Homeowners with solar panels want to use their daytime surplus in the evening. They need a stackable home battery storage system that stands on the floor against a garage, utility-room or carport wall and works with a separate inverter. Two installers carry it in through ordinary doors, without lifting gear, and should have little electrical work to do on site. Nobody can reach behind it once it stands. Owners may add storage later.

The maker is a mid-sized builder of power equipment. It has its own sheet-metal, machining and assembly shops, and regular suppliers of castings, plastics, rubber, fasteners, magnetics and circuit boards.

| Need | Target or limit |
|---|---|
| Volume | 20,000 systems a year |
| Nominal energy | 9 kWh or more |
| Continuous power | 4 kW or more over the whole inverter range |
| Inverter port (given) | 350 to 450 V DC, CAN data; power cable 15 mm, data cable 8 mm outside |
| Later growth | twice the energy and power, on the same electrical path |
| Heaviest single lift | 60 kg, two people |
| Width over controls and cable entries | 750 mm at most |
| Height | 1,100 mm at most |
| Wall to front face | 260 mm at most |
| Surroundings | -10 to 50 °C, IP65 |
| Noise | 30 dB(A) at 1 m at most |
| Uneven floor | 12 mm between feet |
| Push at the top, any direction | 200 N without tipping; the wall takes M8 screws |
| Touch safety | with any unit lifted off, the 12 mm test finger reaches no live bus part |
| Safety standard | IEC 62619 |

## Design

## What two people can carry

I start from a 3.2 V, 100 Ah lithium iron phosphate cell of 1.95 kg. Nine kilowatt-hours need at least 29 of them. Those alone weigh 57 kg, so one box would have 3 kg left for its housing and electronics. I take 32 cells (10.24 kWh) and split them into two equal blocks of 16 cells (5.12 kWh, 52.5 kg estimated), with a base below and a link unit of about 10 kg on top for the switchgear.

| Choice | Taken | Alternative | Why it loses |
|---|---|---|---|
| Split | two blocks | one box | 57 kg of cells leave 3 kg for the rest |
| | | four blocks | twice the housings, converters and joints; the lift is already within limits |
| Voltage | a converter in each block | one in the link unit | with the blocks in parallel, 4 kW at 40 V puts 100 A through the top joint, and twice that after growth |
| Cells | poles forward | poles upward | the lower tier's burst vents would open against the upper tier |
| Cooling | ribbed casting | fan | noise, and an opening to seal |
| Joints | blind plug | installer's cables | more electrical work on site |

All 32 cells in series reach only 117 V, so a converter is needed in any case. With one in each block, the shared bus carries 6.3 A a block, or 25 A for four. Old and new blocks can then work side by side.

## A block that finds its own plug

Modules meet on four 10 mm pins in 10.4 mm sockets, 554 by 85 mm apart. One pin is 25 mm high and enters first; it stands 4 mm above the plug's face. The others are 15 mm high. The plug floats 1.5 mm each way on shoulder screws, and its chamfered nose centres it.

The earth pin makes contact 1.9 mm before the bus pins, and the signals come last. Lifting a module therefore opens the interlock before the bus parts.

The plug's live sockets lie 2.2 mm below its face, under holes of 5.2 mm. Each bus pin opposite stands in a tube of 8.9 mm bore and has an insulating cap 3.5 mm high, to keep the test finger off its metal.

An M5 set screw from each side enters the groove of a front pin, and on the link unit a second pair enters the rear pins. Three turns (2.4 mm) free each from a groove 1 mm deep. None is reached from behind.

## Losing 120 W in silence

I estimate 120 W of loss in a block at full power. A smooth back and sides give 0.39 m²; at 6 W/m²K that is 120 / (6 x 0.39) = 51 K. With 21 back ribs and 11 fins a side the area is about 1 m², and the rise 20 K. Power transistors bear on the casting through soft heat-conducting pads, and cells through such pads and an aluminium sheet. The transformer lies in a cast saddle that rises through the converter board.

The same casting carries the stack, so no separate frame is needed. Its one large opening faces forward. A sponge gasket 3.5 mm high lies in a groove 2.3 mm deep, so a steel lid screwed down metal on metal squeezes it by 34%.

## Cells that swell

Eight cells make a tier, and two tiers fill a block. Foam pads at the row's ends press it with about 2.5 kN. Two strap loops share that over four runs: 625 N / (0.8 x 16 mm) = 49 MPa. That is for new cells: half a row may swell 1.75 mm into its 5 mm pad, and straps and welds have to be worked out for that force before release. Two keeper rails press each row back on its cooling pads.

Aluminium busbars have humps, and the end tabs have loops, so that swelling loads the poles only lightly. Between the bolted ends, the narrowest copper bar is the tier link, 10.5 x 2 mm: 63 A / 21 mm² = 3.0 A/mm².

If a cell vents, a relief valve lets the gas out to the rear, and a self-acting extinguisher faces the cells.

## Standing against a wall

Without a tie, the stack tips forward at about 118 kg x 9.81 x 89 mm / 964 mm = 107 N. Two angle brackets therefore hold the upper block. A 200 N push at mid-width becomes 243 N at their height, or 121 N each. At a corner, 177.5 mm outside the nearer one, that bracket may take 243 x 482.5 / 305 = 384 N. With the wall screw at the top of its slot, this would put 304 MPa into 3 mm sheet at the bolt hole, and the softest galvanised sheet yields at 140 MPa or so. The brackets are therefore 5 mm thick: 384 N x 31 mm / 112.5 mm³ = 106 MPa.

A pull at the top also tries to tip the link unit about its front pins, and locks there alone would let its rear rise. Its rear pins are therefore locked too. With the pull at a corner, the nearer rear lock takes 200 N x 170 / 85 x 607 / 554 = 438 N. On its 3.5 mm dog point that is 438 N / 9.6 mm² = 46 MPa, where soft stainless steel yields in shear at about 120 MPa.

The feet are M10 screws in weld nuts.

## Pieces and how they are made

| Family | Material | Process | What it asks of the shape |
|---|---|---|---|
| Block and link housings | aluminium A380 | die-cast, machined, powder coated | draft, even walls, four side slides |
| Covers, busbar carriers | PC-ABS V0 | injection moulded | draft, and undercuts only at snap barbs |
| Plug, receptacle, retainers | PBT-GF30 V0 | injection moulded | tapered contact seats |
| Lids, gear tray, monitor bracket | galvanised steel DX51D | blanked; beads, tie bridges and flanges formed where needed | flat seats, one thickness |
| Top plate, hatch | aluminium 5052-H32 | blanked, powder coated; plate bent | bare screw seats for the earth |
| Base | mild steel S235 | blanked, bent, powder coated | room for weld nuts |
| Stacking pins | stainless steel 304 | cold headed, threads rolled | steps on one axis |
| Bus and earth pins | copper ETP | cold headed, silver plated | the same |
| Sockets | phosphor bronze | turned, slit, plated | round section |
| Busbars, end tabs | aluminium 1350 | progressive die | constant thickness |
| Link, tier and output bars | copper ETP | stamped, tinned, insulated | bare lands at the bolts |
| End plates, keeper rails | aluminium 6063-T6 | sawn extrusion, milled | constant section |
| Transformer and choke cores | ferrite | pressed, fired | no undercuts |
| Lid gaskets | EPDM sponge | moulded loops | no joint |

At 40,000 block housings a year, one casting with its ribs, posts and bosses is worth its tool.

## Bought in

Cells, fuses, contactors, isolator, glands, relief valves, extinguishers, current sensor, rail terminals, transistors and standard fasteners are bought. The isolator and bus fuses are rated 32 A and the contactors 50 A, above the later 25 A. Heat in the sealed link unit lowers these ratings: by how much has to be worked out, and larger fuses or a larger isolator chosen if under 25 A is left.

## Order of assembly

1. Stack each row of cells, press it, strap it and weld its busbars.
2. Fit pins, connectors, relief valve, pads and converter to the housing.
3. Bolt in both tiers, then the monitor bracket, fuse and bars. The bar that joins the tiers goes on last, so the full circuit stays open until then.
4. Plug in the sensing leads and fit the guards; then close the lid and clip on the cover.
5. Wire the link unit's gear tray on the bench and slide it in.
6. On site: level the base, set down and lock each block, bolt on the wall brackets, then add the link unit and lock it at all four pins. The only wiring left is the inverter's power and data cables, at seven terminals under the hatch.

## Check against the brief

The link unit's entry for a second stack is not in the model below yet, and holds up its release; that stack itself holds up only added blocks.

| Target | Verdict |
|---|---|
| 20,000 a year | processes chosen for it; not costed |
| Energy | met: 10.24 kWh |
| Power | missed in heat, from a figure below 40 °C that is still to be worked out, where the monitor cuts it; otherwise to be tested in heat; by rating 2 x 6.3 A x 350 V = 4.4 kW at the lowest bus voltage |
| Inverter port | cable sizes met: the glands take 9 to 17 mm and 7 to 13 mm; bus range and CAN to be tested |
| Growth | missed: a second stack has no entry to the link unit, and height is missed in one stack, at 1.7 m, and width in two, at over 1.3 m; bought gear is rated 32 A or more, before heat is allowed for; contact heating and the second stack to be tested |
| Lift | met on the estimate: 52.5 kg |
| Width | met: 681 mm, from wake button to isolator knob |
| Height | met: 971 mm with the feet out, 997 mm with the handle raised |
| Wall to front | met: 230 mm |
| -10 to 50 °C, IP65 | charging missed in frost: cells of this kind are commonly not charged below 0 °C, and the blocks have no heater. One must be added, or will the buyer take discharge only? The rest is to be tested |
| Noise | to be tested; there is no fan |
| Uneven floor | met: 15 mm of travel at the front feet, 17.3 mm at the rear |
| 200 N push | to be tested: by calculation the brackets hold a push even at a corner, at 106 MPa, the link unit's rear locks hold a pull there, at 46 MPa, and the feet hold a push sideways up to 118 kg x 9.81 x 224 mm / 964 mm = 269 N, with all mass taken at the cells' middle |
| Touch safety | to be tested with the finger; live metal lies 2.2 mm or more inside the stack connectors |
| IEC 62619 | to be tested |

These weak spots remain:

- At 50 °C and full power the housing would reach 70 °C. Cells of this kind are commonly limited to 60 °C, which the 20 K rise reaches at 40 °C outside. Cells run warmer than the casting, and the upper block stands in the lower one's warm air, so the true figure is lower and still to be worked out. From there on the monitor cuts power, so that neither cells nor housing pass 60 °C. Its own thermistors lie on the cells; for the housing it is to read a chip thermistor on the converter board, not in the model yet, beside an edge screw that clamps the board's copper to the casting. How much hotter the fins behind the transistors run is to be tested: if they could burn a hand, the limit comes down, and the outside temperature at which power is cut with it. Will the buyer take less than 4 kW above that temperature?
- Four blocks would stand 1.7 m high. Their stability and wall fixing need their own check. That breaks the height limit, so the added two must stand beside the first on their own base and brackets, cabled to the same link unit; cable entry and interlock have to be settled before the first link unit is sold, as its casting has no entry to spare. The pair is over 1.3 m wide: will the buyer take the 750 mm limit for each stack alone?
- The block housing needs a large die-casting machine and a tool with four slides.
- The masses are estimates, and the lift has only 7.5 kg in hand.

design.py (build123d, millimetres) builds the pieces and their assembly, and ends with product, the parts list, where each made piece names the folder of its shop programs. Its other words: bodies: what moves as one, the first standing still; joins: how the copies of a body hold; joints: a tree, each at 0 in the pose drawn; after: joints that move first; holds_by: the pair that keeps a setting, or hand, or load; lifts_off: kept on by its weight, or free to be pulled out; stops: copies that meet at the end of a range; order: each copy with the way it comes from, and how far; show: about six seconds of the product at work; stands: false if it is held, hung or bolted down; mounted: what a wall, door or bench holds; comes_out: pulls right out; yearly: how many are made in a year; spec: the ratings, loads, sizes and flows of such a product; tools: tool points with their payload; harnesses: wires and cables with their ends, holds and runs, cut to length. Part 1 of 6:

FILE: design.py
"""Stackable home battery, 10 kWh: a base, two 5.12 kWh blocks and a link unit that plug together."""
from math import cos, radians, sin, tan

from build123d import *


# ---- Stack. y runs back from the white fronts; within a module, z counts from the plane that it stands on.
WIDTH, DEPTH = 660, 194
FLOOR_GAP, BLOCK_H, LINK_H = 50, 372, 165
CORNER_R = 12
SEAM = 1.5  # a block's skin stops this short of each stacking plane
DRAFT = 1
SLOPE = tan(radians(DRAFT))
SLIDE_DRAFT, BOSS_DRAFT = 1.5, 2
LEAN = tan(radians(SLIDE_DRAFT))
MID = BLOCK_H / 2
CLEAR = {3: 3.4, 4: 4.5, 5: 5.5, 6: 6.6, 8: 9}  # ISO 273 clearance holes
SINK_D = 9  # ISO 10642 M4
PRESS = 0.04
POWER_LUG_T, SENSE_LUG_T, EARTH_WASHER_T = 1, 0.75, 1  # the rings crimped on 6 mm2 and 0.75 mm2 wires, and ISO 7089 M5
SPRING_WASHER = {4: (4.1, 7.6, 0.9), 5: (5.1, 9.2, 1.2)}  # DIN 127 B: bore, outside, thickness
BLEND_R = 0.5  # at the roots of moulded ribs and tubes
RUBBER_T, RUBBER_SET = 1.5, 1.2  # solid sheet, free and squeezed
SPONGE_T, SPONGE_SET, SPACER_D = 3, 2, 7.5  # sponge, free and squeezed at 35 kPa, and the bosses that set this under an M4 screw

# ---- Die-cast tubs
FACE_Y, FLANGE_T, REAR_Y = 8, 6.5, 192
WALL, BACK_T = 3.5, 4
ROOT_R, BOSS_R, TIP_R = 1.5, 1, 0.8  # blends of walls and fins, of small bosses, and of the fins' tips
ROOM_X, ROOM_R, ROOM_LOW = 314, 5, 17.5  # the tub's mouth
BLOCK_ROOM_TOP, LINK_ROOM_TOP = BLOCK_H - ROOM_LOW, 135
BLOCK_BACK_Y, LINK_BACK_Y = 158, REAR_Y - BACK_T  # inner faces of the backs
CHEEK_IN, CHEEK_OUT = 311, ROOM_X + WALL  # the side walls that carry the fins
FIN_COUNT, FIN_PITCH, FIN_T = 11, 16.5, 3.6
FIN_Y = [REAR_Y - k * FIN_PITCH for k in range(FIN_COUNT)][::-1]
RIB_COUNT, RIB_PITCH, RIB_T, RIB_H, RIB_R = 21, 29, 2.6, 28, 1.2  # cooling ribs on a block's back
RIB_X = [(k - (RIB_COUNT - 1) / 2) * RIB_PITCH for k in range(RIB_COUNT)]
GRIP_Z, GRIP_T, GRIP_W, GRIP_L, GRIP_R = 22, 5, 12, 162, 1  # the fins end on the grip rail
GRIP_X, GRIP_Y, GRIP_SCREWS = (WIDTH - GRIP_W) / 2, FIN_Y[5] - FIN_PITCH / 2, 7 * FIN_PITCH
GRIP_LUG_H, GRIP_LUG_W = 14, 7.5
LID_T, LID_LAP, LID_SCREW_OUT = 1.5, 13, 9  # lap and screw line count outward from the mouth
GASKET_OUT, GASKET_W, GASKET_H, GROOVE_W, GROOVE_H = 3.6, 3.2, 3.5, 3.8, 2.3
POCKET_OUT, POCKET_W, POCKET_H, POCKET_LAND = 10.7, 5.5, 3, 14  # core out the flange between its screws and pegs
BEAD_COUNT, BEAD_PITCH, BEAD_L, BEAD_W, BEAD_H = 5, 116, 190, 14, 3  # stiffen a block's lid and back its cover
SHIELD_T = 0.5
LID_SCREW_X = [-290, -174, -58, 58, 174, 290]
BLOCK_SCREW_Z, LINK_SCREW_Z = [MID + k * 96 for k in (-1.5, -0.5, 0.5, 1.5)], [(ROOM_LOW + LINK_ROOM_TOP) / 2]  # up the lids' sides
POST_X, POST_Y, POST_D, SOCKET_BOSS_D = 277, (48.5, 133.5), 14.5, 17  # stacking posts
PIN_D, PIN_H, PIN_THREAD, SOCKET_D, SOCKET_H, SOCKET_MOUTH = 10, 15, 9, 10.4, 15.5, 12
PIN_TIP_D, PIN_LEAD, PIN_KEY, PIN_KEY_H, PIN_NECK_D, PIN_NECK, PIN_SINK_D = 5.4, 5, 3, 3, 5.35, 1.2, 7.5
GUIDE_H, GUIDE_LEAD, GUIDE_SOCKET_H = 25, 10, 25.5  # the pin behind the plug stands 4 higher than it, and enters first
LOCK_Z, LOCK_GROOVE_D, LOCK_GROOVE_W, LOCK_LUG_L, LOCK_LUG_W = 6, 8, 4, 16, 8.5  # a set screw from each side locks into the groove of a front pin, and on the link unit of a rear pin too
LOCK_SCREW_L, LOCK_PITCH, LOCK_TURNS = 16, 0.8, 3
TIE_Y, TIE_BOSS_D = 96, 15  # two M8 bosses over a block's centre of mass take eye bolts or carrying handles, and then the wall brackets
VENT_X, VENT_Z, VENT_THREAD, VENT_BOSS_D, VENT_BOSS_H, VENT_ROOM = 8 * RIB_PITCH, 46, 32, 40, 4, 28  # a block's relief valve, and the room for its spanner
ENTRY_PITCH = 1.5  # vents and glands have EN 60423 threads
BLOCK_SPRUE_D, LINK_SPRUE_D, SPRUE_H, SPRUE_ROOM = 80, 44, 2.3, 100  # the metal enters each tub in the middle of its back
SPRUE_WALL, SPRUE_BEVEL, SPREADER_BEVEL = 5, 9, 9.5  # a block's cone leaves 1050 mm2 or more round the spreader, and fills it in 0.075 s at 42 m/s
LINK_SPRUE_CAP = 5.5  # 520 mm2 over the link unit's spreader
STOCK = 0.8  # left on the posts, sockets and sprue for the mill
CORED = {4: 2.7, 5: 3.6, 6: 4.4, 8: 6.1, 12: 9.8, 20: 17.8, 25: 22.8, 32: 29.8}  # leads that the die leaves, by thread

# ---- White covers
COVER_D, COVER_T, COVER_RIM, COVER_EDGE_R = 7.5, 3, 1.8, 2  # the rim clears the lid by 1.2, for shrinkage and frost
PEG_X = [-232, 0, 232]  # split snap pegs on the lid's screw lines
PEG_T, PEG_SHOULDER, PEG_BARB, PEG_TIP, PEG_PRONG = 2, 7.4, 6.5, 4.5, 1.1
PEG_NECK = {x: 4 if x else 4.9 for x in PEG_X}  # the middle pegs centre the cover; the outer ones move 0.6 each way as it grows and shrinks
PEG_ROOT_Y, PEG_CATCH_Y, PEG_END_Y = 5, FACE_Y + FLANGE_T + 0.1, 18
CLIP_W, CLIP_T, CLIP_BARB, CLIP_PLAY, CLIP_END_Y = 8, 1.2, 1.2, 0.5, 19  # the play lets the cover shrink in the cold
RELEASE_ANGLE = 55  # the barbs' backs hold the cover against ten times its weight, and let go when it is pulled by a corner
CREST_Y = PEG_CATCH_Y + CLIP_BARB / tan(radians(RELEASE_ANGLE))
LIGHT_Z, LIGHT_PITCH, LIGHT_D, LIGHT_SEAT_D = 83, 7.7, 3, 4
PIPE_FLANGE_T = 1.2

# ---- Link unit, outside
RECESS_Y, RECESS_W, RECESS_H, RECESS_R = 159, 60, 156, 7
LAND_H, LAND_W, SCREW_EAR_W, SEALED_EAR_W = 2.2, 4.5, 10, 15  # sealing lands on the floors of the recesses
SWITCH_Z, SWITCH_BODY, SWITCH_DEPTH, SWITCH_HOLES, SWITCH_SHAFT, KNOB_D = 53, 40, 58, 33, 8, 42
SWITCH_PLATE_W, SWITCH_PLATE_H, SWITCH_PLATE_SCREWS, SWITCH_WINDOW = 54, 84, 60, SWITCH_BODY + 3
TICK_L, TICK_W, TICK_R, TICK_ANGLES = 3, 1, KNOB_D / 2 + 1.5, (180, 270)  # on and off
BUTTON_Y, BUTTON_Z, BUTTON_D, BUTTON_OUT, BUTTON_TRAVEL, BUTTON_PITCH = FIN_Y[0] + FIN_PITCH / 2, 75, 11, 20, 2, 0.75
BUTTON_PAD, BUTTON_PROUD = FIN_PITCH + 1, 1  # a pad bridges two fins
ENTRY_Z = {25: 106, 20: 68, 12: 38}  # the two glands and the vent by their threads, in the left recess
GLANDS = {25: (30, 31, 15), 20: (25, 27, 8)}  # flats, height and cable
PLATE_T = 1.5  # top plate, hatch and switch plate
TOP_X, TOP_LIP_Z, TOP_SKIRT_Z = CHEEK_IN - 1, 149.5, 117
TOP_SCREW_X, TOP_FRONT_SCREW_Z, TOP_REAR_SCREW_Z = [-298, 0, 298], 155.5, 125
HATCH_X, HATCH_Y, HATCH_L, HATCH_W = -230, 96, 138, 130
HATCH_SCREWS, HATCH_HOLE = [(-57, 54), (57, 54), (0, -54)], 7
HATCH_MOUTH_L, HATCH_MOUTH_W, HATCH_MOUTH_R, HATCH_RIB_W, HATCH_RIB_PAST, COLLAR_T = 102, 90, 10, 6.6, 2, 4.5
HANDLE_X, HANDLE_Y, HANDLE_L, HANDLE_W, HANDLE_T, HANDLE_PROUD = 159, 92, 194, 30, 4, 4.5
HANDLE_FOOT, HANDLE_GUIDES, HANDLE_SEAT_Z, HANDLE_GUIDE_L, HANDLE_HOLE = 21, 220, 125.5, 30, 7
WELL_L, WELL_Y, WELL_Z = 248, 72, 113  # the handle's well drains to the rear

# ---- Base and wall
FOOT_X, FOOT_Y, FOOT_PAD_D, FOOT_PAD_H, FOOT_RIM_H, FOOT_NECK_D, FOOT_FLATS, FOOT_HEX_Z = 277, (27, 158), 40, 18, 5, 15, 12, 22
FOOT_WALL, STUD_BLANK_D, SPIGOT_L, SPIGOT_HOLE = 2, 9, 10, 8.9
FOOT_TRAVEL, NUT_TRAVEL, FOOT_POINT_D, FOOT_HOLE = 7.5, 10, 7, 12.5  # the foot each way, its lock nut to the end of the thread
RING_GROOVE, RING_D, RING_T = 6, 12, 0.7  # DIN 6799
BASE_T, BASE_X, BASE_FRONT_Y, BASE_LIP_X, BASE_LIP_Y, BASE_LIP_H = 3, 295, 14, 252, 19, 12.5
WELD_NUT_H, LOCK_NUT_H = 8, 5
PIN_HOLE, PIN_NUT_W, PIN_NUT_H = 6.4, 10, 5  # each pin clamps 40 mm2 of the base on a DIN 928 nut, with 125 MPa at 6 N m
RING_Z = FLOOR_GAP - BASE_T + FOOT_TRAVEL
FOOT_H, FOOT_THREAD = RING_Z + RING_T + 2.2, (FOOT_HEX_Z + 1.8, RING_Z - 1)
FOOT_RISE = {y: round(FOOT_TRAVEL + (y - FOOT_Y[0]) * SLOPE, 1) for y in FOOT_Y}  # up to the tub's underside, which rises toward the rear
BRACKET_T, BRACKET_W, BRACKET_END, WALL_GAP, WALL_SCREWS, WALL_SLOT_Z, WALL_SLOT_L = 5, 36, 14, 38, 305, 28, 20  # wall brackets; a push at a corner bends one with 106 MPa

# ---- Stack connector, z from the stacking plane
PORT_X, PORT_Y, PORT_SEAT = 232, 91, 12
PORT_L, PORT_W, PORT_R, PORT_SCREWS = 104, 50, 8, 80  # inside the cast collars
WINDOW_L, WINDOW_W = 88, 37
PLUG_L, PLUG_W, PLUG_FACE, PLUG_WALL, PLUG_PLAY = 54, 26, 21, 2, 0.3
LUG_L, LUG_W, LUG_T, FLOAT = 96, 43, 2.8, 1.5
FLOAT_SHOULDER_D, FLOAT_SHOULDER_L = 5, 3
NOSE_LEAD, NOSE_DRAFT, TUBE_DRAFT, KEY_W, KEY_OUT = 1.5, 0.75, 0.6, 2, 2
CAVITY_TOP, TOWER_TOP, TUBE_END = PLUG_FACE + 0.5, 29, 3
POWER_AT, EARTH_AT = [(-15, -4.5), (15, -4.5)], [(0, -4.5)]  # DC-, DC+; PE
SIGNAL_PITCH = 7
SIGNAL_AT = [((k - 2.5) * SIGNAL_PITCH, 6.5) for k in range(6)]  # 24 V, 0 V, CAN H, CAN L, interlock, address
POWER = dict(pin=4, grip=0.1, finger=5.2, seat=6, collar=7.5, barrel=5.5, wire=3.6, cup=5.5, tube=9, press=PRESS, sleeve=4.6)
SIGNAL = dict(pin=1.5, grip=0.1, finger=2.3, seat=3, collar=4, barrel=2.2, wire=1.3, cup=3.8, tube=4.8, press=0.025, sleeve=1.6)
CONTACTS = (POWER_AT + EARTH_AT, POWER), (SIGNAL_AT, SIGNAL)
EARTH_TIP, POWER_TIP, SIGNAL_TIP = 11, 14.5, 15  # earth mates first, the interlock last
CAP_H, CAP_STEM_D, CAP_STEM_L = 3.5, 2, 3  # insulating tips of the bus's pins
SHROUD_TIP, SHROUD_BORE, SHROUD_T, CUP_T = 10.5, 8.9, 1.2, 1.2  # a tube round each of the bus's pins, and the wall of the plug's cup that it enters
CONTACT_COLLAR_T, BARREL_L, PIN_LAND, SOCKET_LAND, SLIT_W = 1, 8, 6.7, 6, 0.4  # the barrel's length includes the collar
FINGER_TIP, FINGER_ROOT, SOCKET_DEPTH, SOCKET_LEAD = PLUG_FACE - PLUG_WALL - 0.2, 9.5, 10.5, 0.2
GRIP_LAND, RELIEF_D = 1.5, 4.1  # a large socket grips at its mouth only
RETAINER_L, RETAINER_W, RETAINER_T, RETAINER_RIB_H, GROMMET_T, GROMMET_LIP, GROMMET_PRESS = 44, 21, 2, 5, 4, 2, 1
WELD_PEG_AT, WELD_PEG_D, WELD_WEB_T = [(x / 2, y) for x, y in POWER_AT], 1.8, 2.2

# ---- Cell tiers. A tier's z runs from the cells' bottoms toward the front.
CELLS, CELL_L, CELL_T, CELL_H, POLE_PITCH, POLE_D, POLE_H = 8, 160, 50, 116, 97, 16, 2.6
SEPARATOR_T, SIDE_SHEET_T, END_PAD_T, END_PAD_SET = 1, 0.25, 7.5, 5
CELL_PAD_T, CELL_PAD_SET, CELL_PAD_W, CELL_PAD_PITCH = 2, 1.5, 35, 120  # two soft strips under each row, free and squeezed at 45 kPa
CELL_PITCH = CELL_T + SEPARATOR_T
CELL_X = [(k - (CELLS - 1) / 2) * CELL_PITCH for k in range(CELLS)]
ROW_L = CELLS * CELL_PITCH - SEPARATOR_T  # cells are graded so that a row is within 1 of this
END_RIB_W, END_RIB_H, END_RIB_PITCH, STRAP_PLAY = 5, 0.5, 70, 0.25
ROW_W = CELL_L + 2 * (SIDE_SHEET_T + STRAP_PLAY)
SHEET_H, SHEET_R = CELL_H - 2, 2
END_T, END_H, END_R, END_BOLTS, END_VOID_T, END_VOID_L, SPIGOT_PLAY = 18, 105, 6, 150, 12, 22, 0.3
END_X = ROW_L / 2 + END_PAD_SET + END_T / 2
STRAP_T, STRAP_W, STRAP_Z, STRAP_STRETCH, STRAP_SEAM, SPLICE_L = 0.8, 16, (20, 69), 0.3, 0.1, 50
STRAP_L = 2 * END_X + END_T - STRAP_STRETCH  # inside the loop
SUPPORT_T, SUPPORT_SHELF, SUPPORT_RELIEF = 1.5, 104, 3
KEEPER_W, KEEPER_H, KEEPER_FLANGE, KEEPER_WEB, KEEPER_R, KEEPER_FOOT = 12, 25, 6, 3, 1, 13.5  # two rails on the cells' shoulders hold each row back
KEEPER_L = 2 * END_X + KEEPER_W
KEEPER_PAD_W, KEEPER_PAD_T, KEEPER_PAD_SET = 10, 4, 2.5
KEEPER_Z = CELL_H + KEEPER_PAD_SET
TIER_X, TIER_PITCH = END_X - 10 * RIB_PITCH, 165
TIER_Y = BLOCK_BACK_Y - SUPPORT_T - CELL_PAD_SET
TIER_Z = [MID - TIER_PITCH / 2, MID + TIER_PITCH / 2]
POLE_TOP = CELL_H + POLE_H
BUSBAR_T, BUSBAR_W, BUSBAR_END, HUMP_H, END_TAB_W = 1.5, 30, 13, 3.5, 26
LOOP_X, LOOP_W, LOOP_H = 20, 7, 10  # an end tab's loop, from its pole
CARRIER_T, CARRIER_W, CARRIER_RIB_H, CARRIER_RIB_T, TAP_GATE, VENT_WINDOW = 2, 136, 7.5, 1.5, 8, (24, 30, 4)
POLE_HOLE, POLE_STRAY = 17, 0.4  # the carrier's holes lengthen by what each cell from the middle may be off
LOOM_Y, LOOM_BRIDGE_H = 22, 4.5  # the sensing harness runs beside the vents
TAP_OFF = {1: CELL_PITCH / 2, -1: 10}  # from a busbar's middle, by its side: the far side's taps cross between the vents
TAP_Y, TAP_FUSE_W, TAP_FUSE_L, TAP_FUSE_T = (POLE_PITCH - BUSBAR_W) / 2 + 5, 3.5, 6, 1.4
STUB_D, STUB_H, STUB_PILOT, GUARD_SCREW, GUARD_HOLE, GUARD_T = 8, 16, 3.3, (4.2, 9.5), 5, 1  # posts and tapping screws of the tiers' guards
THERMISTOR_AT = [(CELL_X[1], -22), (CELL_X[4], -22)]
COPPER_T, COPPER_W, COPPER_END, LUG_HOLE, LUG_SLOT = 2, 16, 9, 6.4, 9  # one end of each bar is slotted
BYPASS_W, BYPASS_GAP = 10.5, 3.5  # the tier link passes the keeper rails' ends
NUT_FLATS, NUT_H, NUT_FLANGE_D, NUT_FLANGE_T, HOLDER_BOSS_D = 10, 6, 14.2, 1.5, 15  # DIN 6923 M6, under each end tab
STUD_X, STUD_PITCH = TIER_X + END_X, TIER_PITCH - POLE_PITCH  # the tiers' right-hand terminals
COPPER_Y = TIER_Y - POLE_TOP - BUSBAR_T  # the face that the copper bars lie on
WASHER_T, TIER_WASHER_T, TRANSISTOR_WASHER_T, BRACKET_WASHER_T = 1.5, 1.6, 0.6, 1.6

# ---- Electronics bay of a block
BOARD_T = 1.6
CONVERTER_X, CONVERTER_Y, CONVERTER_Z, CONVERTER_W, CONVERTER_H = 235, 150, 193, 142, 254
PILLAR_AT = [(x, z) for x in (206, 298) for z in (78, 308)]
TRANSFORMER_Z, INDUCTOR_AT, CHOKE_AT = 215, (281, 104), (248, 105)
EDGE_SCREW_AT, CLAMP_SCREW_AT = [(171, 130), (171, 260)], [(x, TRANSFORMER_Z) for x, _ in PILLAR_AT[::2]]
CONVERTER_SCREW_AT = EDGE_SCREW_AT + CLAMP_SCREW_AT
PILLAR_H, INSULATOR_H, BOARD_TERMINAL_H, STANDOFF_H, CHASSIS_T = 80, 30, 12, 8, 1.5
BRIDGE_X, BRIDGE_Z, TRANSISTOR_PITCH = 252, (167, 290), 21  # screw lines of the bus side's and the cell side's transistors
TRANSISTOR_HOLE = 3.6
TO_247, TO_264 = (16, 21, TRANSISTOR_HOLE), (20, 26, CLEAR[3])  # their bodies and holes
SLEEVE_D, SLEEVE_L, SLEEVE_WELL_D, SLEEVE_WELL_H = 3.5, 9, 7, 2.5  # each thread begins in a well of the land; on the bus side a sleeve ends there, 0.9 short of the washer, for over 4 of creepage from the tab
TRANSISTOR_T, TRANSISTOR_TOP, LEG_OUT, LEG_PITCH, LEG_HOLE = 5, 6.2, 3.2, 5.45, 1.6
TRANSISTOR_AT = [(BRIDGE_X + (k - 1.5) * TRANSISTOR_PITCH, z) for z in BRIDGE_Z for k in range(4)]
DRAIN_AT = [(x, z + TRANSISTOR_TOP - length - LEG_OUT) for (x, z), (_, length, _) in zip(TRANSISTOR_AT, 4 * [TO_247] + 4 * [TO_264])]
TRANSISTOR_PAD_L, TRANSISTOR_PAD_W, TRANSISTOR_PAD_DROP = 4 * TRANSISTOR_PITCH + 2, 32, 7
TRANSISTOR_PAD_T, TRANSISTOR_PAD_SET = 1, 0.8  # free, and under the screw
LAND_Y, BOARD_FACE_Y = CONVERTER_Y + TRANSISTOR_T + TRANSISTOR_PAD_SET, CONVERTER_Y - BOARD_T
BOARD_TERMINAL_W, TERMINAL_PINS = 13, [(5 * i, 5 * j) for i in (-1, 0, 1) for j in (-1, 0, 1) if i or j]
LEAD_SPAN, LEAD_WEB, FUSE_PITCH, FUSE_TAG_T = 34, 17, 63.5, 2
MINUS_Z, PLUS_Z = MID - STUD_PITCH / 2, MID + STUD_PITCH / 2
FUSE_X, FUSE_Z = STUD_X + 2 * LEAD_SPAN, (PLUS_Z, PLUS_Z + FUSE_PITCH)
CHASSIS_Y = CONVERTER_Y - BOARD_T - PILLAR_H
CHASSIS_X, CHASSIS_W, CHASSIS_H, CHASSIS_LIP = 253, 108, 254, 16
RISER_TIES, LIP_TIE_Z, TIE_SLOT_PITCH, TIE_SLOT = [(228, 306), (228, 201)], 10, 10, (5, 2.5)  # pairs of slots for cable ties
MONITOR_X, MONITOR_W, MONITOR_H = 269, 72, 204
MONITOR_HOLES = [(x, y) for x in (-31, 31) for y in (-97, 24, 97)]
SIDE_HEADER_X, SIDE_HEADER_Y = 8.5 - MONITOR_W / 2, -4.5  # pin 1 of the angled header for the converter lead
HEADER_PEG_AT = [(SIDE_HEADER_X - 4.32, SIDE_HEADER_Y + along) for along in (2.16, 9.86)]  # Micro-Fit 3.0, ten ways
EXTINGUISHER_Z, EXTINGUISHER_HOLES = 143, 92
BOND_X, BOND_Z = 6 * RIB_PITCH, (38, BLOCK_H - 38)  # earth screws of the tub, one for each connector
CORE_W, CORE_H, CORE_LEG, CORE_WINDOW, CORE_WINDOW_H = 59.8, 31, 21.65, 44.7, 22  # ETD 59, one half
BOBBIN_BORE, BOBBIN_FLANGE, BOBBIN_L, BOBBIN_WALL, BOBBIN_FOOT, BOBBIN_FOOT_W = 22.4, 43.2, 43.6, 1.5, 24, 34  # ETD 59
CORE_T, CORE_GAP = CORE_LEG + 0.1, 0.6  # with this gap in its middle leg the core bears 35 A of direct current in the primary
CORE_TOP = BOBBIN_FOOT + CORE_T / 2  # above the board
PRIMARY_TURNS, PRIMARY_LITZ, SECONDARY_TURNS, SECONDARY_LITZ = 3, (14, 2.3), 24, (2.5, 2.1)  # rolled litz: wide and thick, over its insulation
LAYERS, WINDING_PLAY = 2, 1  # each winding runs down the bobbin and back, so both its ends lie at one flange
PRIMARY_D = BOBBIN_BORE + 2 * (BOBBIN_WALL + LAYERS * PRIMARY_LITZ[1])
SECONDARY_D = PRIMARY_D + 2 * LAYERS * SECONDARY_LITZ[1]
PRIMARY_L, SECONDARY_L = ((turns / LAYERS + 1) * litz[0] + WINDING_PLAY for turns, litz in ((PRIMARY_TURNS, PRIMARY_LITZ), (SECONDARY_TURNS, SECONDARY_LITZ)))
TRANSFORMER_Y, GAP_PAD_T, GAP_PAD_SET = BOARD_FACE_Y - BOBBIN_FOOT, 2, 1.5
SADDLE_L, SADDLE_W, SADDLE_CORNER, SADDLE_PLAY = 60, 26, 5, 1.5  # the tub's back rises through the board, and takes the transformer's heat
SADDLE_Y, SADDLE_R = TRANSFORMER_Y + CORE_T / 2 + GAP_PAD_SET, SECONDARY_D / 2 + GAP_PAD_SET
TAB_X, TAB_W, TAB_FOOT_W, TAB_SHOULDER, TAB_LEAN = 8, 12, 8, 3, 35  # the primary's two tabs
CLAMP_T, CLAMP_W, CLAMP_TOE, CLAMP_LIP, CLAMP_GAP = 2, 18, 6.5, 7, 2.5  # two clamps hold the core down by its outer legs
POT_D, POT_BORE, POT_POST, POT_HOLE, POT_H, POT_WINDOW_H, POT_SLOT = 42.4, 36.3, 17.4, 5.5, 14.7, 10.3, 5  # IEC 62317-2 P 42/29, one half
POT_GAP, POT_SCREW_L, NYLON_WASHER_T, NYLON_NUT_H = 2.4, 40, 1, 4
SPOOL_BORE, SPOOL_FLANGE, SPOOL_L, SPOOL_WALL = 17.9, 35.4, 20.2, 1
CHOKE_D, CHOKE_WAIST, CHOKE_H, CHOKE_FLANGE_T, CHOKE_COIL_D = 18, 9, 24, 3, 17
SECONDARY_PAD_AT, CHOKE_PAD_AT = [(BRIDGE_X + x, 179) for x in (-20, 20)], [(CHOKE_AT[0], CHOKE_AT[1] + z) for z in (17, -17)]  # where their leads are soldered
INDUCTOR_PAD_AT = [(287, 136), (297, 133)]
WIRE_HOLE = 2.2
BUS_BLOCK_AT = [(226, 88), (226, 111)]  # terminal blocks for the receptacle's and the plug's wires

# ---- Link unit, inside
TRAY_X, TRAY_L, TRAY_Y, TRAY_Z, TRAY_T = -55, 450, (26, 178), 46, 2
TRAY_SCREW_AT, TRAY_EDGE = [(-180, 100), (-30, 72), (150, 72)], 9  # the left screw is on an ear, above the terminals' wires
RAIL_Y, RAIL_L, RAIL_H, RAIL_SCREWS = 95, 110, 7.5, 75
STOP_W, HOLDER_W, SIGNAL_TERMINAL_W, POWER_TERMINAL_W = 8, 17.5, 5.2, 10.2
HOLDER_SIZE, TERMINAL_SIZE, MOUTH_UP = (78, 40, 45, 58), (47.7, 31.5, 33.4, 42), 0.55  # length, shoulder, nose, height; the mouths' share of the shoulder
CONTACTOR_AT, CONTACTOR_HOLES, CONTACTOR_D, CONTACTOR_H, CONTACTOR_POLES = [(-105, 66), (-105, 134)], 52, 40, 50, 20
SENSE_FUSE_D, SENSE_FUSE_Y, SENSE_FUSE_Z, SENSE_LEAD_Y = 6.4, (6.5, 30), 2, 27  # from its ring on a contactor's pole
LUG_RING_D, LUG_RING_HOLE, LUG_BARREL_D, LUG_BARREL_Y, LUG_BARREL_Z = 8, 4.3, 6, (5.5, 11), 2.5
SWITCH_CAGES, BUTTON_DEPTH, BUTTON_TAGS = 20, 27, 5
SENSOR_AT, SENSOR_HOLES, SENSOR_T, SENSOR_WINDOW_Z, SENSOR_SOCKET_Z = (-42, 66), 42, 14, 36, 12
RESISTOR_AT, RESISTOR_HOLES, RESISTOR_L, RESISTOR_LUG_Z = (-42, 134), [(-10, -9), (10, 9)], 48, 8
EARTH_STUD_AT, FRONT_STUD_AT, REAR_STUD_AT = (-70, 165), (150, 29), (132, 71)  # one for each earth wire: on the tray, and on its two flanges
LINK_BOND_AT = (45, 174, 95)  # the tub's own earth screw
GUARD_AT, GUARD_L, GUARD_W, GUARD_H, GUARD_PILLAR_AT = (-94, 102), 136, 120, 60, [(-132, 116), (-62, 88)]
CONTROL_AT, CONTROL_L, CONTROL_W = (78, 96), 170, 110
CONTROL_HOLES = [(x, y) for x in (-80, 0, 80) for y in (-50, 50)]
LANCE_L, LANCE_W, LANCE_H = 24, 5, 4  # bridges for cable ties
FEED_TIES = [(-175, 41), (-265, 41)]  # pairs of slots, as the rail's devices slide on over them
SIGNAL_TIES = [(-150, 100), (-60, 100)]
BUS_TIES, MOUNT_L, MOUNT_W, MOUNT_H, MOUNT_HOLE = [(x, 162) for x in (152, 35, -130)], 16, 10, 4, 4.8  # nylon mounts keep the bus off the tray's cut edges
WAKE_TIES = [(x, 29) for x in (-255, -140, -25)]  # on the tray's front flange
LIGHT_BOARD_L, LIGHT_BOARD_W, LIGHT_BOARD_HOLES = 60, 24, 50

# ---- Nets of the plugs, from pin 1 on
STACK_WAYS = ["+24V", "0V", "CAN_H", "CAN_L", "INTERLOCK", "ADDRESS"]
CONVERTER_WAYS = ["AUX", "GND", "TO_MONITOR", "TO_CONVERTER", "RUN", "FAULT", "SHUNT-", "SHUNT+", "NO_CHARGE", "NO_DISCHARGE"]
TIER_WAYS = [[f"TAP{k}" for k in taps] + [f"HEAT{2 * t + 1}", "GND", f"HEAT{2 * t + 2}", "GND"] for t, taps in enumerate((range(CELLS + 1), range(CELLS + 1, 2 * CELLS + 1)))]
BUS_WAYS = ["PRECHARGE", "BUS+", "OUT+", "OUT-", "BUS-"]  # BUS lies before the contactors, OUT behind them
COIL_WAYS, SENSOR_WAYS, WAKE_WAYS = ["+24V_IN", "COIL1", "+24V_IN", "COIL2"], ["+5V", "0V", "SENSE", "SENSE_ZERO"], ["WAKE", "0V"]
INVERTER_WAYS = ["INV_H", "INV_L", "GND_INV", "ENABLE"]
LIGHT_WAYS = ["+3V3", "LIGHT1", "LIGHT2", "LIGHT3"]

STAND, HANG = (Align.CENTER, Align.CENTER, Align.MIN), (Align.CENTER, Align.CENTER, Align.MAX)
UP, DOWN, FRONT, REAR, RIGHT, LEFT = Rot(0, 0, 0), Rot(180, 0, 0), Rot(90, 0, 0), Rot(-90, 0, 0), Rot(0, 90, 0), Rot(0, -90, 0)
SIDES = (-1, 1)
ENDS = [*zip(SIDES, (LEFT, RIGHT))]


# ---- Seats: a point on a face, with z out of it. One list serves the boss, its hole and its screw.
def seats(way, points):
    return [Pos(*p) * way for p in points]


def within(frames, places):
    return [f * p for f in frames for p in places]


def raised(places, by):
    return [p * Pos(0, 0, by) for p in places]


def spots(points, z=0):
    return [Pos(x, y, z) for x, y in points]


def pair(pitch, z=0):
    return [Pos(s * pitch / 2, 0, z) for s in SIDES]


def spans(stops, gap):
    """Middle and length of each stretch between two stops, with a gap at each stop."""
    stops = sorted(stops)
    return [((a + b) / 2, b - a - gap) for a, b in zip(stops, stops[1:])]


def screw_lines(room_top):
    return ROOM_LOW - LID_SCREW_OUT, room_top + LID_SCREW_OUT


def lid_screws(room_top, side_z):
    return [(x, z) for z in screw_lines(room_top) for x in LID_SCREW_X] + [(s * (ROOM_X + LID_SCREW_OUT), z) for s in SIDES for z in side_z]


def pegs(room_top):
    return [(x, z) for z in screw_lines(room_top) for x in PEG_X]


def on_front(points, y):
    return seats(FRONT, [(x, y, z) for x, z in points])


def ahead_of(places, y):
    return on_front([(p.position.X, p.position.Z) for p in places], y)


BLOCK_LID_SCREWS, LINK_LID_SCREWS = lid_screws(BLOCK_ROOM_TOP, BLOCK_SCREW_Z), lid_screws(LINK_ROOM_TOP, LINK_SCREW_Z)
POSTS = [(s * POST_X, y) for s in SIDES for y in POST_Y]  # the last has the guide pin
SOCKET_SEATS = [p * DOWN for p in spots(POSTS)]
SOCKET_FACES = SOCKET_SEATS + seats(DOWN, [(s * (POST_X + LOCK_LUG_L / 2 + 1), POST_Y[0], 0) for s in SIDES])
LOCK_SEATS, KEY_SEATS = ([Pos(s * x, POST_Y[0], LOCK_Z) * way for s, way in ENDS] for x in (POST_X + LOCK_LUG_L + 0.5, CHEEK_OUT + 1))
REAR_LOCK_SEATS, REAR_KEY_SEATS = ([Pos(s * x, POST_Y[1], LOCK_Z) * way for s, way in ENDS] for x in (POST_X + LOCK_LUG_L + 0.5, WIDTH / 2 + 1))  # of the link unit only
LINK_SOCKET_FACES = SOCKET_FACES + seats(DOWN, [(s * (POST_X + LOCK_LUG_L / 2 + 1), POST_Y[1], 0) for s in SIDES])
FEET = [(s * FOOT_X, y) for s in SIDES for y in FOOT_Y]
GRIP_SEATS = seats(DOWN, [(s * GRIP_X, GRIP_Y + t * GRIP_SCREWS / 2, GRIP_Z) for s in SIDES for t in SIDES])
TIE_SEATS = within([Pos(0, TIE_Y, BLOCK_H)], pair(WALL_SCREWS))
TIER_BOLTS = [(TIER_X + s * END_X, z + t * END_BOLTS / 2) for z in TIER_Z for s in SIDES for t in SIDES]
TIER_SEATS = on_front(TIER_BOLTS, BLOCK_BACK_Y)
VENT_SEAT = Pos(VENT_X, BLOCK_BACK_Y + BACK_T + VENT_BOSS_H, VENT_Z) * REAR
BLOCK_SPRUE, LINK_SPRUE = seats(REAR, [(0, REAR_Y + SPRUE_H, z) for z in (MID, (ROOM_LOW + LINK_ROOM_TOP) / 2)])
BOND_SEATS = on_front([(BOND_X, z) for z in BOND_Z], CONVERTER_Y - 4)
POST_SEATS = spots(POSTS, BLOCK_H)
SWITCH_SEAT = Pos(CHEEK_OUT, RECESS_Y, SWITCH_Z) * RIGHT
SWITCH_PLATE_SEATS = within([SWITCH_SEAT], pair(SWITCH_PLATE_SCREWS, SPONGE_SET))
BUTTON_SEAT = Pos(-WIDTH / 2 - BUTTON_PROUD, BUTTON_Y, BUTTON_Z) * LEFT
ENTRY_SEAT = {d: Pos(-CHEEK_OUT, RECESS_Y, z) * LEFT for d, z in ENTRY_Z.items()}
HATCH_SEATS = within([Pos(HATCH_X, HATCH_Y, LINK_H - PLATE_T)], spots(HATCH_SCREWS))
HANDLE_SEATS = within([Pos(HANDLE_X, HANDLE_Y, HANDLE_SEAT_Z)], pair(HANDLE_GUIDES))
TOP_FRONT_SEATS = on_front([(x, TOP_FRONT_SCREW_Z) for x in TOP_SCREW_X], FACE_Y + PLATE_T)
TOP_REAR_SEATS = seats(REAR, [(x, REAR_Y, TOP_REAR_SCREW_Z) for x in TOP_SCREW_X])
TRAY_SEATS = on_front(TRAY_SCREW_AT, TRAY_Y[1])
LINK_BOND_SEAT = Pos(*LINK_BOND_AT) * FRONT
CONVERTER_SEATS = on_front(PILLAR_AT + CONVERTER_SCREW_AT, CONVERTER_Y)
TRANSISTOR_SEATS = on_front(TRANSISTOR_AT, LAND_Y + SLEEVE_WELL_H)
LOWER_PORT, UPPER_PORT = Pos(PORT_X, PORT_Y, 0) * DOWN, Pos(PORT_X, PORT_Y, BLOCK_H)

# Tapped holes of the tubs: seats, thread, depth, and the pitch if it is fine. Those in the sealed wall are blind, or lie under a seal.
THROUGH_FLANGE, THROUGH_LUG = FLANGE_T + 2, LOCK_LUG_L - 2
BLOCK_TAPPED = {
    "lid screws": (on_front(BLOCK_LID_SCREWS, FACE_Y), 4, THROUGH_FLANGE),
    "connector screws": (within([LOWER_PORT, UPPER_PORT], pair(PORT_SCREWS, -PORT_SEAT)), 4, 9),
    "locating pins": (POST_SEATS, 6, 11),
    "grip screws": (GRIP_SEATS, 4, 9),
    "lock screws": (LOCK_SEATS, 5, THROUGH_LUG),
    "bracket bolts": (TIE_SEATS, 8, 12),
    "relief valve": ([VENT_SEAT], VENT_THREAD, 11, ENTRY_PITCH),
    "tier bolts": (TIER_SEATS, 6, 15),
    "converter screws": (CONVERTER_SEATS, 4, 8.5),
    "transistor screws": (TRANSISTOR_SEATS, 3, 6.2),
    "earth screws": (BOND_SEATS, 5, 11)}
LINK_TAPPED = {
    "lid screws": (on_front(LINK_LID_SCREWS, FACE_Y), 4, THROUGH_FLANGE),
    "connector screws": (within([LOWER_PORT], pair(PORT_SCREWS, -PORT_SEAT)), 4, 9),
    "top plate screws": (TOP_FRONT_SEATS + TOP_REAR_SEATS, 4, THROUGH_FLANGE),
    "hatch screws": (HATCH_SEATS, 4, 10),
    "handle screws": (HANDLE_SEATS, 5, 11),
    "lock screws": (LOCK_SEATS + REAR_LOCK_SEATS, 5, THROUGH_LUG),
    "tray screws": (TRAY_SEATS, 4, 9),
    "earth screw": ([LINK_BOND_SEAT], 5, 11),
    "switch plate screws": (SWITCH_PLATE_SEATS, 4, 10),
    "button": ([BUTTON_SEAT], 12, 22, BUTTON_PITCH),
    **{f"entry {d}": ([p], d, 11, ENTRY_PITCH) for d, p in ENTRY_SEAT.items()}}
KEY_HOLES = KEY_SEATS, CLEAR[5], 8  # through the link unit's cheeks, between two fins, to its lock screws
REAR_KEY_HOLES = REAR_KEY_SEATS, CLEAR[5], 22  # these also notch the lower lips of its recesses


def plain_holes(room_top):
    return {"cover pegs": (on_front(pegs(room_top), FACE_Y), CLEAR[5], THROUGH_FLANGE),
            "sockets": (SOCKET_SEATS[:-1], SOCKET_D, SOCKET_H), "guide socket": (SOCKET_SEATS[-1:], SOCKET_D, GUIDE_SOCKET_H)}


# ---- Features
def front_plane(y):
    """Sketch plane seen from the front: its x and y are the module's x and z."""
    return Plane.XZ.offset(-y)


def bores(places, d, depth):
    """Holes that go in from their seats."""
    with BuildPart() as tool:
        with Locations(*places):
            Cylinder(d / 2, depth, align=HANG)
    return tool.part


def bosses(places, d, height, angle=BOSS_DRAFT, end_r=0, ease=fillet):
    """Drafted bosses whose tops are the seats; with a negative angle, cored holes. end_r rounds or bevels the narrow end."""
    with BuildPart() as tool:
        Cone(d / 2 + height * tan(radians(angle)), d / 2, height, align=HANG)
        if end_r:
            ease(tool.faces().filter_by(Plane.XY).sort_by(SortBy.AREA)[0].edges(), end_r)
    return Part() + [place * tool.part for place in places]


def drafted(place, shape, height, angle=BOSS_DRAFT, end_r=0, ease=fillet):
    """A drafted pad of that shape whose top is the seat; with a negative angle, a pocket. end_r rounds or bevels the narrow end."""
    with BuildPart() as tool:
        with BuildSketch():
            add(shape)
        extrude(amount=-height)
        draft(tool.faces().filter_by(Plane.XY, reverse=True), Plane.XY, angle)
        if end_r:
            ease(tool.faces().filter_by(Plane.XY).sort_by(SortBy.AREA)[0].edges(), end_r)
    return place * tool.part


def pad(place, length, width, r, height, angle=BOSS_DRAFT, end_r=0, ease=fillet):
    """The same, oblong."""
    with BuildSketch() as shape:
        RectangleRounded(length, width, r)
    return drafted(place, shape.sketch, height, angle, end_r, ease)


def blend(part, features, r, mode=Mode.ADD, ease=fillet):
    """Adds features to the part that is being built, and rounds or bevels their roots."""
    add(features, mode=mode)
    ease(part.edges(Select.NEW), r)


def slab(x0, x1, y0, y1, z0, z1):
    with BuildPart() as tool:
        with Locations(((x0 + x1) / 2, (y0 + y1) / 2, (z0 + z1) / 2)):
            Box(abs(x1 - x0), abs(y1 - y0), abs(z1 - z0))
    return tool.part


def outline(*points):
    """A closed polygon that faces +z, whichever way round its points run."""
    turn = sum(a[0] * b[1] - b[0] * a[1] for a, b in zip(points, points[1:] + points[:1]))
    with BuildSketch() as shape:
        Polygon(*(points if turn > 0 else points[::-1]), align=None)
    return shape.sketch


def folded(points, t):
    """Section of sheet t thick along a middle line, bent to an inner radius of t."""
    line = [Vector(*p) for p in points]
    ways = [(b - a).normalized() for a, b in zip(line, line[1:])]
    left, right, bends = [], [], []
    for p, a, b in zip(line, ways[:1] + ways, ways + ways[-1:]):
        out = Vector(-a.Y - b.Y, a.X + b.X) * (t / 2 / (1 + a.dot(b)))
        left.append(p + out)
        right.append(p - out)
        if abs(turn := a.cross(b).Z) > 1e-6:
            bends += [(p + out, t if turn > 0 else 2 * t), (p - out, 2 * t if turn > 0 else t)]
    with BuildSketch() as section:
        add(outline(*[(p.X, p.Y) for p in right + left[::-1]]))
        for corner, r in bends:
            fillet(section.vertices().sort_by_distance(corner)[0], r)
    return section.sketch


def blank(length, width, t, r, holes=()):
    """A flat cut piece on z = 0; holes: (places, diameter)."""
    with BuildPart() as part:
        with BuildSketch():
            RectangleRounded(length, width, r)
            for places, d in holes:
                with Locations(*places):
                    Circle(d / 2, mode=Mode.SUBTRACT)
        extrude(amount=t)
    return part.part


def mouth(room_top, out=0):
    """The outline of a tub's mouth, grown by out."""
    with BuildSketch() as shape:
        with Locations((0, (ROOM_LOW + room_top) / 2)):
            RectangleRounded(2 * (ROOM_X + out), room_top - ROOM_LOW + 2 * out, ROOM_R + out)
    return shape.sketch


def face_outline(low, top, inset=0):
    """A module's outline from the front."""
    with BuildSketch() as shape:
        with Locations((0, (low + top) / 2)):
            RectangleRounded(WIDTH - 2 * inset, top - low - 2 * inset, CORNER_R - inset)
    return shape.sketch


def eared(length, width, r, screws, ear_w, mode=Mode.ADD):
    """An oblong with an ear that reaches out to each screw; or, subtracted, a window with ears that reach in."""
    with BuildSketch() as shape:
        RectangleRounded(length, width, r)
        rim = shape.wire()
        for screw in screws:
            SlotCenterPoint(rim.closest_points(screw)[0], screw, ear_w, mode=mode)
        fillet([v for v in shape.vertices() - rim.vertices() if v.distance_to(rim) < 0.01], 2 * ROOT_R)
    return shape.sketch


def port_window():
    return eared(WINDOW_L, WINDOW_W, 4, [p.position for p in pair(PORT_SCREWS)], SCREW_EAR_W, Mode.SUBTRACT)


def switch_land():
    side = SWITCH_WINDOW + 2 * LAND_W
    return eared(side, side, 3 + LAND_W, [p.position for p in pair(SWITCH_PLATE_SCREWS)], SEALED_EAR_W)


# ---- Housings
def valley(a, b, deep_a, deep_b):
    """Section of the gap between two fins whose tips end at a and b on the x axis."""
    with BuildSketch() as gap:
        add(outline((a, 0), (b, 0), (b - deep_b * LEAN, -deep_b), (a + deep_a * LEAN, -deep_a)))
        fillet(gap.vertices().sort_by(Axis.Y)[:2], ROOT_R)
    return gap.sketch


def side_gaps(fins):
    """Section of the gaps on both sides, from the lid flange to the last of these fins."""
    tip, rise = WIDTH / 2, WIDTH / 2 - CHEEK_OUT
    flanks = [FACE_Y + FLANGE_T - rise * LEAN, *[y + s * FIN_T / 2 for y in fins for s in SIDES]]
    with BuildSketch() as gaps:
        with Locations(Pos(-tip, 0) * Rot(0, 0, 90)):
            add([valley(*ends, *[rise + (y - FACE_Y) * SLOPE for y in ends]) for ends in zip(flanks[::2], flanks[1::2])])
        mirror(about=Plane.YZ)
    return gaps.sketch


def tub_plan(fins, back_y, ribs=()):
    """A tub's section from above, before it is hollowed: lid flange, side fins, and ribs on the back."""
    tip, deep = WIDTH / 2, DEPTH - back_y - BACK_T
    cheek = CHEEK_IN + 0.5 + deep * LEAN
    with BuildSketch() as section:
        add(outline((-tip, FACE_Y), (tip, FACE_Y), (tip, DEPTH), (-tip, DEPTH)))
        add([side_gaps(fins), Pos(0, DEPTH) * valley(-cheek, cheek, deep, deep)], mode=Mode.SUBTRACT)
        fillet([v for v in section.vertices() if abs(v.X) > tip - 1 and fins[0] - FIN_T < v.Y < REAR_Y], TIP_R)
        if ribs:
            with Locations(*[(x, DEPTH - deep) for x in ribs]):
                Trapezoid(RIB_T + 2 * RIB_H * LEAN, RIB_H, 90 - SLIDE_DRAFT, align=(Align.CENTER, Align.MIN))
            fillet([v for v in section.vertices() if abs(v.X) < ribs[-1] + RIB_T], RIB_R)
    return section.sketch


def trough(x, length, y, floor, out, taper=0):
    """A pocket of the top or bottom slide, from its floor's front edge at y. It is open to the rear, where it drains; its ends taper with the walls behind them."""
    way, rear = (1 if out > floor else -1), DEPTH + 1
    with BuildPart() as tool:
        with BuildSketch(Plane.YZ.offset(x)):
            add(outline((y, floor), (rear, floor - way * (rear - y) * SLOPE), (rear, out), (y - abs(out - floor) * LEAN, out)))
        extrude(amount=length / 2, both=True)
        if taper:
            draft(tool.faces().filter_by(Axis.X), front_plane(y), -taper)
        draft(tool.faces().filter_by(lambda f: abs(f.normal_at().X) > 0.9), Plane.XY.offset(out), -way * SLIDE_DRAFT)
        fillet([e for e in tool.edges() if e.center().Y < DEPTH and abs(e.center().Z - out) > 1], ROOT_R)
    return tool.part


def collar(place, short=0):
    """The wall round a connector. place: on the stacking plane, z out of the tub; short: the room that it leaves for the stack seal."""
    return pad(place * Pos(0, 0, -short), PORT_L + 2 * COLLAR_T, PORT_W + 2 * COLLAR_T, PORT_R + COLLAR_T, ROOM_LOW + 1.5 - short)


def port_cuts(place, short=0):
    """A connector's pocket and window."""
    return [pad(place * Pos(0, 0, -short), PORT_L, PORT_W, PORT_R, PORT_SEAT - short, -3, ROOT_R), drafted(place * Pos(0, 0, -PORT_SEAT), port_window(), 10, -3)]


def socket_bosses(rear_lugs):
    """The front ones run out in a lug for the lock screw, and the link unit's rear ones too."""
    with BuildSketch() as lugged:
        Circle(SOCKET_BOSS_D / 2)
        RectangleRounded(LOCK_LUG_L, LOCK_LUG_W, ROOT_R, align=(Align.MIN, Align.CENTER))
        fillet([v for v in lugged.vertices() if 0 < v.X < SOCKET_BOSS_D / 2], 2 * ROOT_R)
    tops = raised(SOCKET_SEATS, STOCK)
    lugs = [drafted(p * Rot(0, 0, turn), lugged.sketch, ROOM_LOW + 1) for p, turn in zip(tops, (180, 180, 0, 0))]
    return lugs if rear_lugs else [bosses(tops[1::2], SOCKET_BOSS_D, ROOM_LOW + 1), *lugs[::2]]


def guide_bulge(back_y):
    """The floor rises over the guide pin's deep socket, and runs on so to the back."""
    y, z = POST_Y[1] - SOCKET_BOSS_D / 2, ROOM_LOW - WALL
    return pad(Pos(POST_X, y, z) * FRONT, SOCKET_BOSS_D, 2 * (GUIDE_SOCKET_H + WALL - z), WALL + ROOT_R, back_y + 1 - y, DRAFT, WALL)


def guide_hollow(back_y):
    """Cores that bulge out from below."""
    y = POST_Y[1] + SOCKET_BOSS_D / 2 + WALL
    return pad(Pos(POST_X, (y + back_y) / 2, GUIDE_SOCKET_H), SOCKET_BOSS_D - 2 * WALL, back_y - y, 2 * ROOT_R, GUIDE_SOCKET_H - ROOM_LOW + WALL, 3, ROOT_R)


def saddle(inset, root_y):
    """The transformer's seat, flat under its outer legs and hollowed for its winding; with an inset, the room behind it."""
    with BuildPart() as seat:
        add(pad(Pos(BRIDGE_X, SADDLE_Y + inset, TRANSFORMER_Z) * FRONT, SADDLE_L - 2 * inset, SADDLE_W - 2 * inset, SADDLE_CORNER - inset, root_y - SADDLE_Y - inset))
        with Locations((BRIDGE_X, TRANSFORMER_Y, TRANSFORMER_Z)):
            Cylinder(SADDLE_R + inset, 2 * SADDLE_W, mode=Mode.SUBTRACT)
        fillet([e for e in seat.edges() if e.bounding_box().max.Y < root_y - 1], BOSS_R)
    return seat.part

def tub_body(section, low, top, room_top, back_y, plated=False):
    """A tub before it is hollowed; underneath stand the stacking sockets and the connector's collar. Beside a top plate its cheeks are parallel."""
    y, inset, length = FACE_Y + FLANGE_T, FLANGE_T * SLOPE - WALL, 2 * ROOM_X - 1
    upper = trough(0, 2 * CHEEK_IN, y, room_top - inset, top) if plated else trough(0, length, y, room_top - inset, top, DRAFT)
    with BuildPart() as tub:
        with BuildSketch():
            add(section)
        extrude(amount=top)
        with BuildSketch(front_plane(0)):
            add(face_outline(low, top))
        extrude(amount=-DEPTH, mode=Mode.INTERSECT)
        add([trough(0, length, y, ROOM_LOW + inset, low, DRAFT), upper], mode=Mode.SUBTRACT)
        blend(tub, [*socket_bosses(plated), collar(LOWER_PORT, SPONGE_SET)], ROOT_R)
        for places, depth in ((SOCKET_SEATS[:-1], SOCKET_H), (SOCKET_SEATS[-1:], GUIDE_SOCKET_H)):
            add(bosses(raised(places, STOCK), SOCKET_D - 0.6, depth, -BOSS_DRAFT, BOSS_R), mode=Mode.SUBTRACT)
        add(guide_hollow(back_y), mode=Mode.SUBTRACT)
    return tub.part


def tub_room(room_top, back_y, *bulges):
    with BuildPart() as room:
        with BuildSketch(Plane(Pos(0, FACE_Y, (ROOM_LOW + room_top) / 2) * REAR)):
            RectangleRounded(2 * ROOM_X, room_top - ROOM_LOW, ROOM_R)
        extrude(amount=back_y - FACE_Y, taper=DRAFT)
        blend(room, [guide_bulge(back_y), *bulges], 2 * ROOT_R, Mode.SUBTRACT)
        fillet(room.faces().sort_by(Axis.Y)[-1].edges(), ROOT_R)
    return room.part


def gasket_groove(room_top):
    middle = Pos(0, FACE_Y, (ROOM_LOW + room_top) / 2) * FRONT
    with BuildPart() as tool:
        for s, mode in ((1, Mode.ADD), (-1, Mode.SUBTRACT)):
            out = GASKET_OUT + s * GROOVE_W / 2
            add(pad(middle, 2 * (ROOM_X + out), room_top - ROOM_LOW + 2 * out, ROOM_R + out, GROOVE_H, -5 * s), mode=mode)
        fillet(tool.faces().sort_by(Axis.Y)[-1].edges(), TIP_R)
    return tool.part


def flange_pockets(room_top, rows, side_stops):
    """Outside the gasket's groove: in rows at those heights, and up both sides. They leave a land at each screw, peg and clip."""
    side = ROOM_X + POCKET_OUT
    pockets = [(x, z, length, POCKET_W) for z in rows for x, length in spans([-side, *LID_SCREW_X, *PEG_X, side], POCKET_LAND)]
    pockets += [(s * side, z, POCKET_W, length) for s in SIDES for z, length in spans([ROOM_LOW - POCKET_OUT, *side_stops, room_top + POCKET_OUT], POCKET_LAND)]
    return [pad(Pos(x, FACE_Y, z) * FRONT, length, width, 2, POCKET_H, -6, BOSS_R, chamfer) for x, z, length, width in pockets]


def cored(places, thread, depth):
    """Tapered leads for tapped holes."""
    return bosses(places, CORED[thread], depth, -SLIDE_DRAFT, TIP_R, chamfer)


def sprue_hollow(sprue, d, back_y, cap, bevel):
    """The room of the spreader, which turns the metal from the sprue into the back."""
    high = sprue.position.Y - back_y
    return bosses(on_front([(0, sprue.position.Z)], back_y), d + 2 * (high * tan(radians(3)) - SPRUE_WALL), high - cap, -3, bevel, chamfer)


def block_hollows():
    """All that is drawn out through a block's mouth."""
    with BuildPart() as room:
        add(tub_room(BLOCK_ROOM_TOP, BLOCK_BACK_Y))
        # converter bosses, earth bosses, transistor lands and the transformer's saddle
        blend(room, [bosses(CONVERTER_SEATS, 7.5, BLOCK_BACK_Y + 1 - CONVERTER_Y), bosses(BOND_SEATS, 10, BLOCK_BACK_Y + 1 - BOND_SEATS[0].position.Y)], TIP_R, Mode.SUBTRACT, chamfer)
        blend(room, [*[pad(Pos(BRIDGE_X, LAND_Y, z - TRANSISTOR_PAD_DROP) * FRONT, TRANSISTOR_PAD_L, TRANSISTOR_PAD_W, 2, BLOCK_BACK_Y + 1 - LAND_Y, 5) for z in BRIDGE_Z],
                     saddle(0, BLOCK_BACK_Y + 1)], BOSS_R, Mode.SUBTRACT)
        # cores in the bosses and the sprue's cone, and wells for the transistors' sleeves
        add([cored(TIER_SEATS, 6, 17), cored(CONVERTER_SEATS, 4, 8), cored(BOND_SEATS, 5, 10.5), sprue_hollow(BLOCK_SPRUE, BLOCK_SPRUE_D, BLOCK_BACK_Y, WALL, SPREADER_BEVEL),
             bosses(on_front(TRANSISTOR_AT, LAND_Y), SLEEVE_WELL_D, SLEEVE_WELL_H, -10, BLEND_R, chamfer)])
    return [room.part, gasket_groove(BLOCK_ROOM_TOP), *flange_pockets(BLOCK_ROOM_TOP, (ROOM_LOW - POCKET_OUT, BLOCK_ROOM_TOP + POCKET_OUT), [*BLOCK_SCREW_Z, MID])]
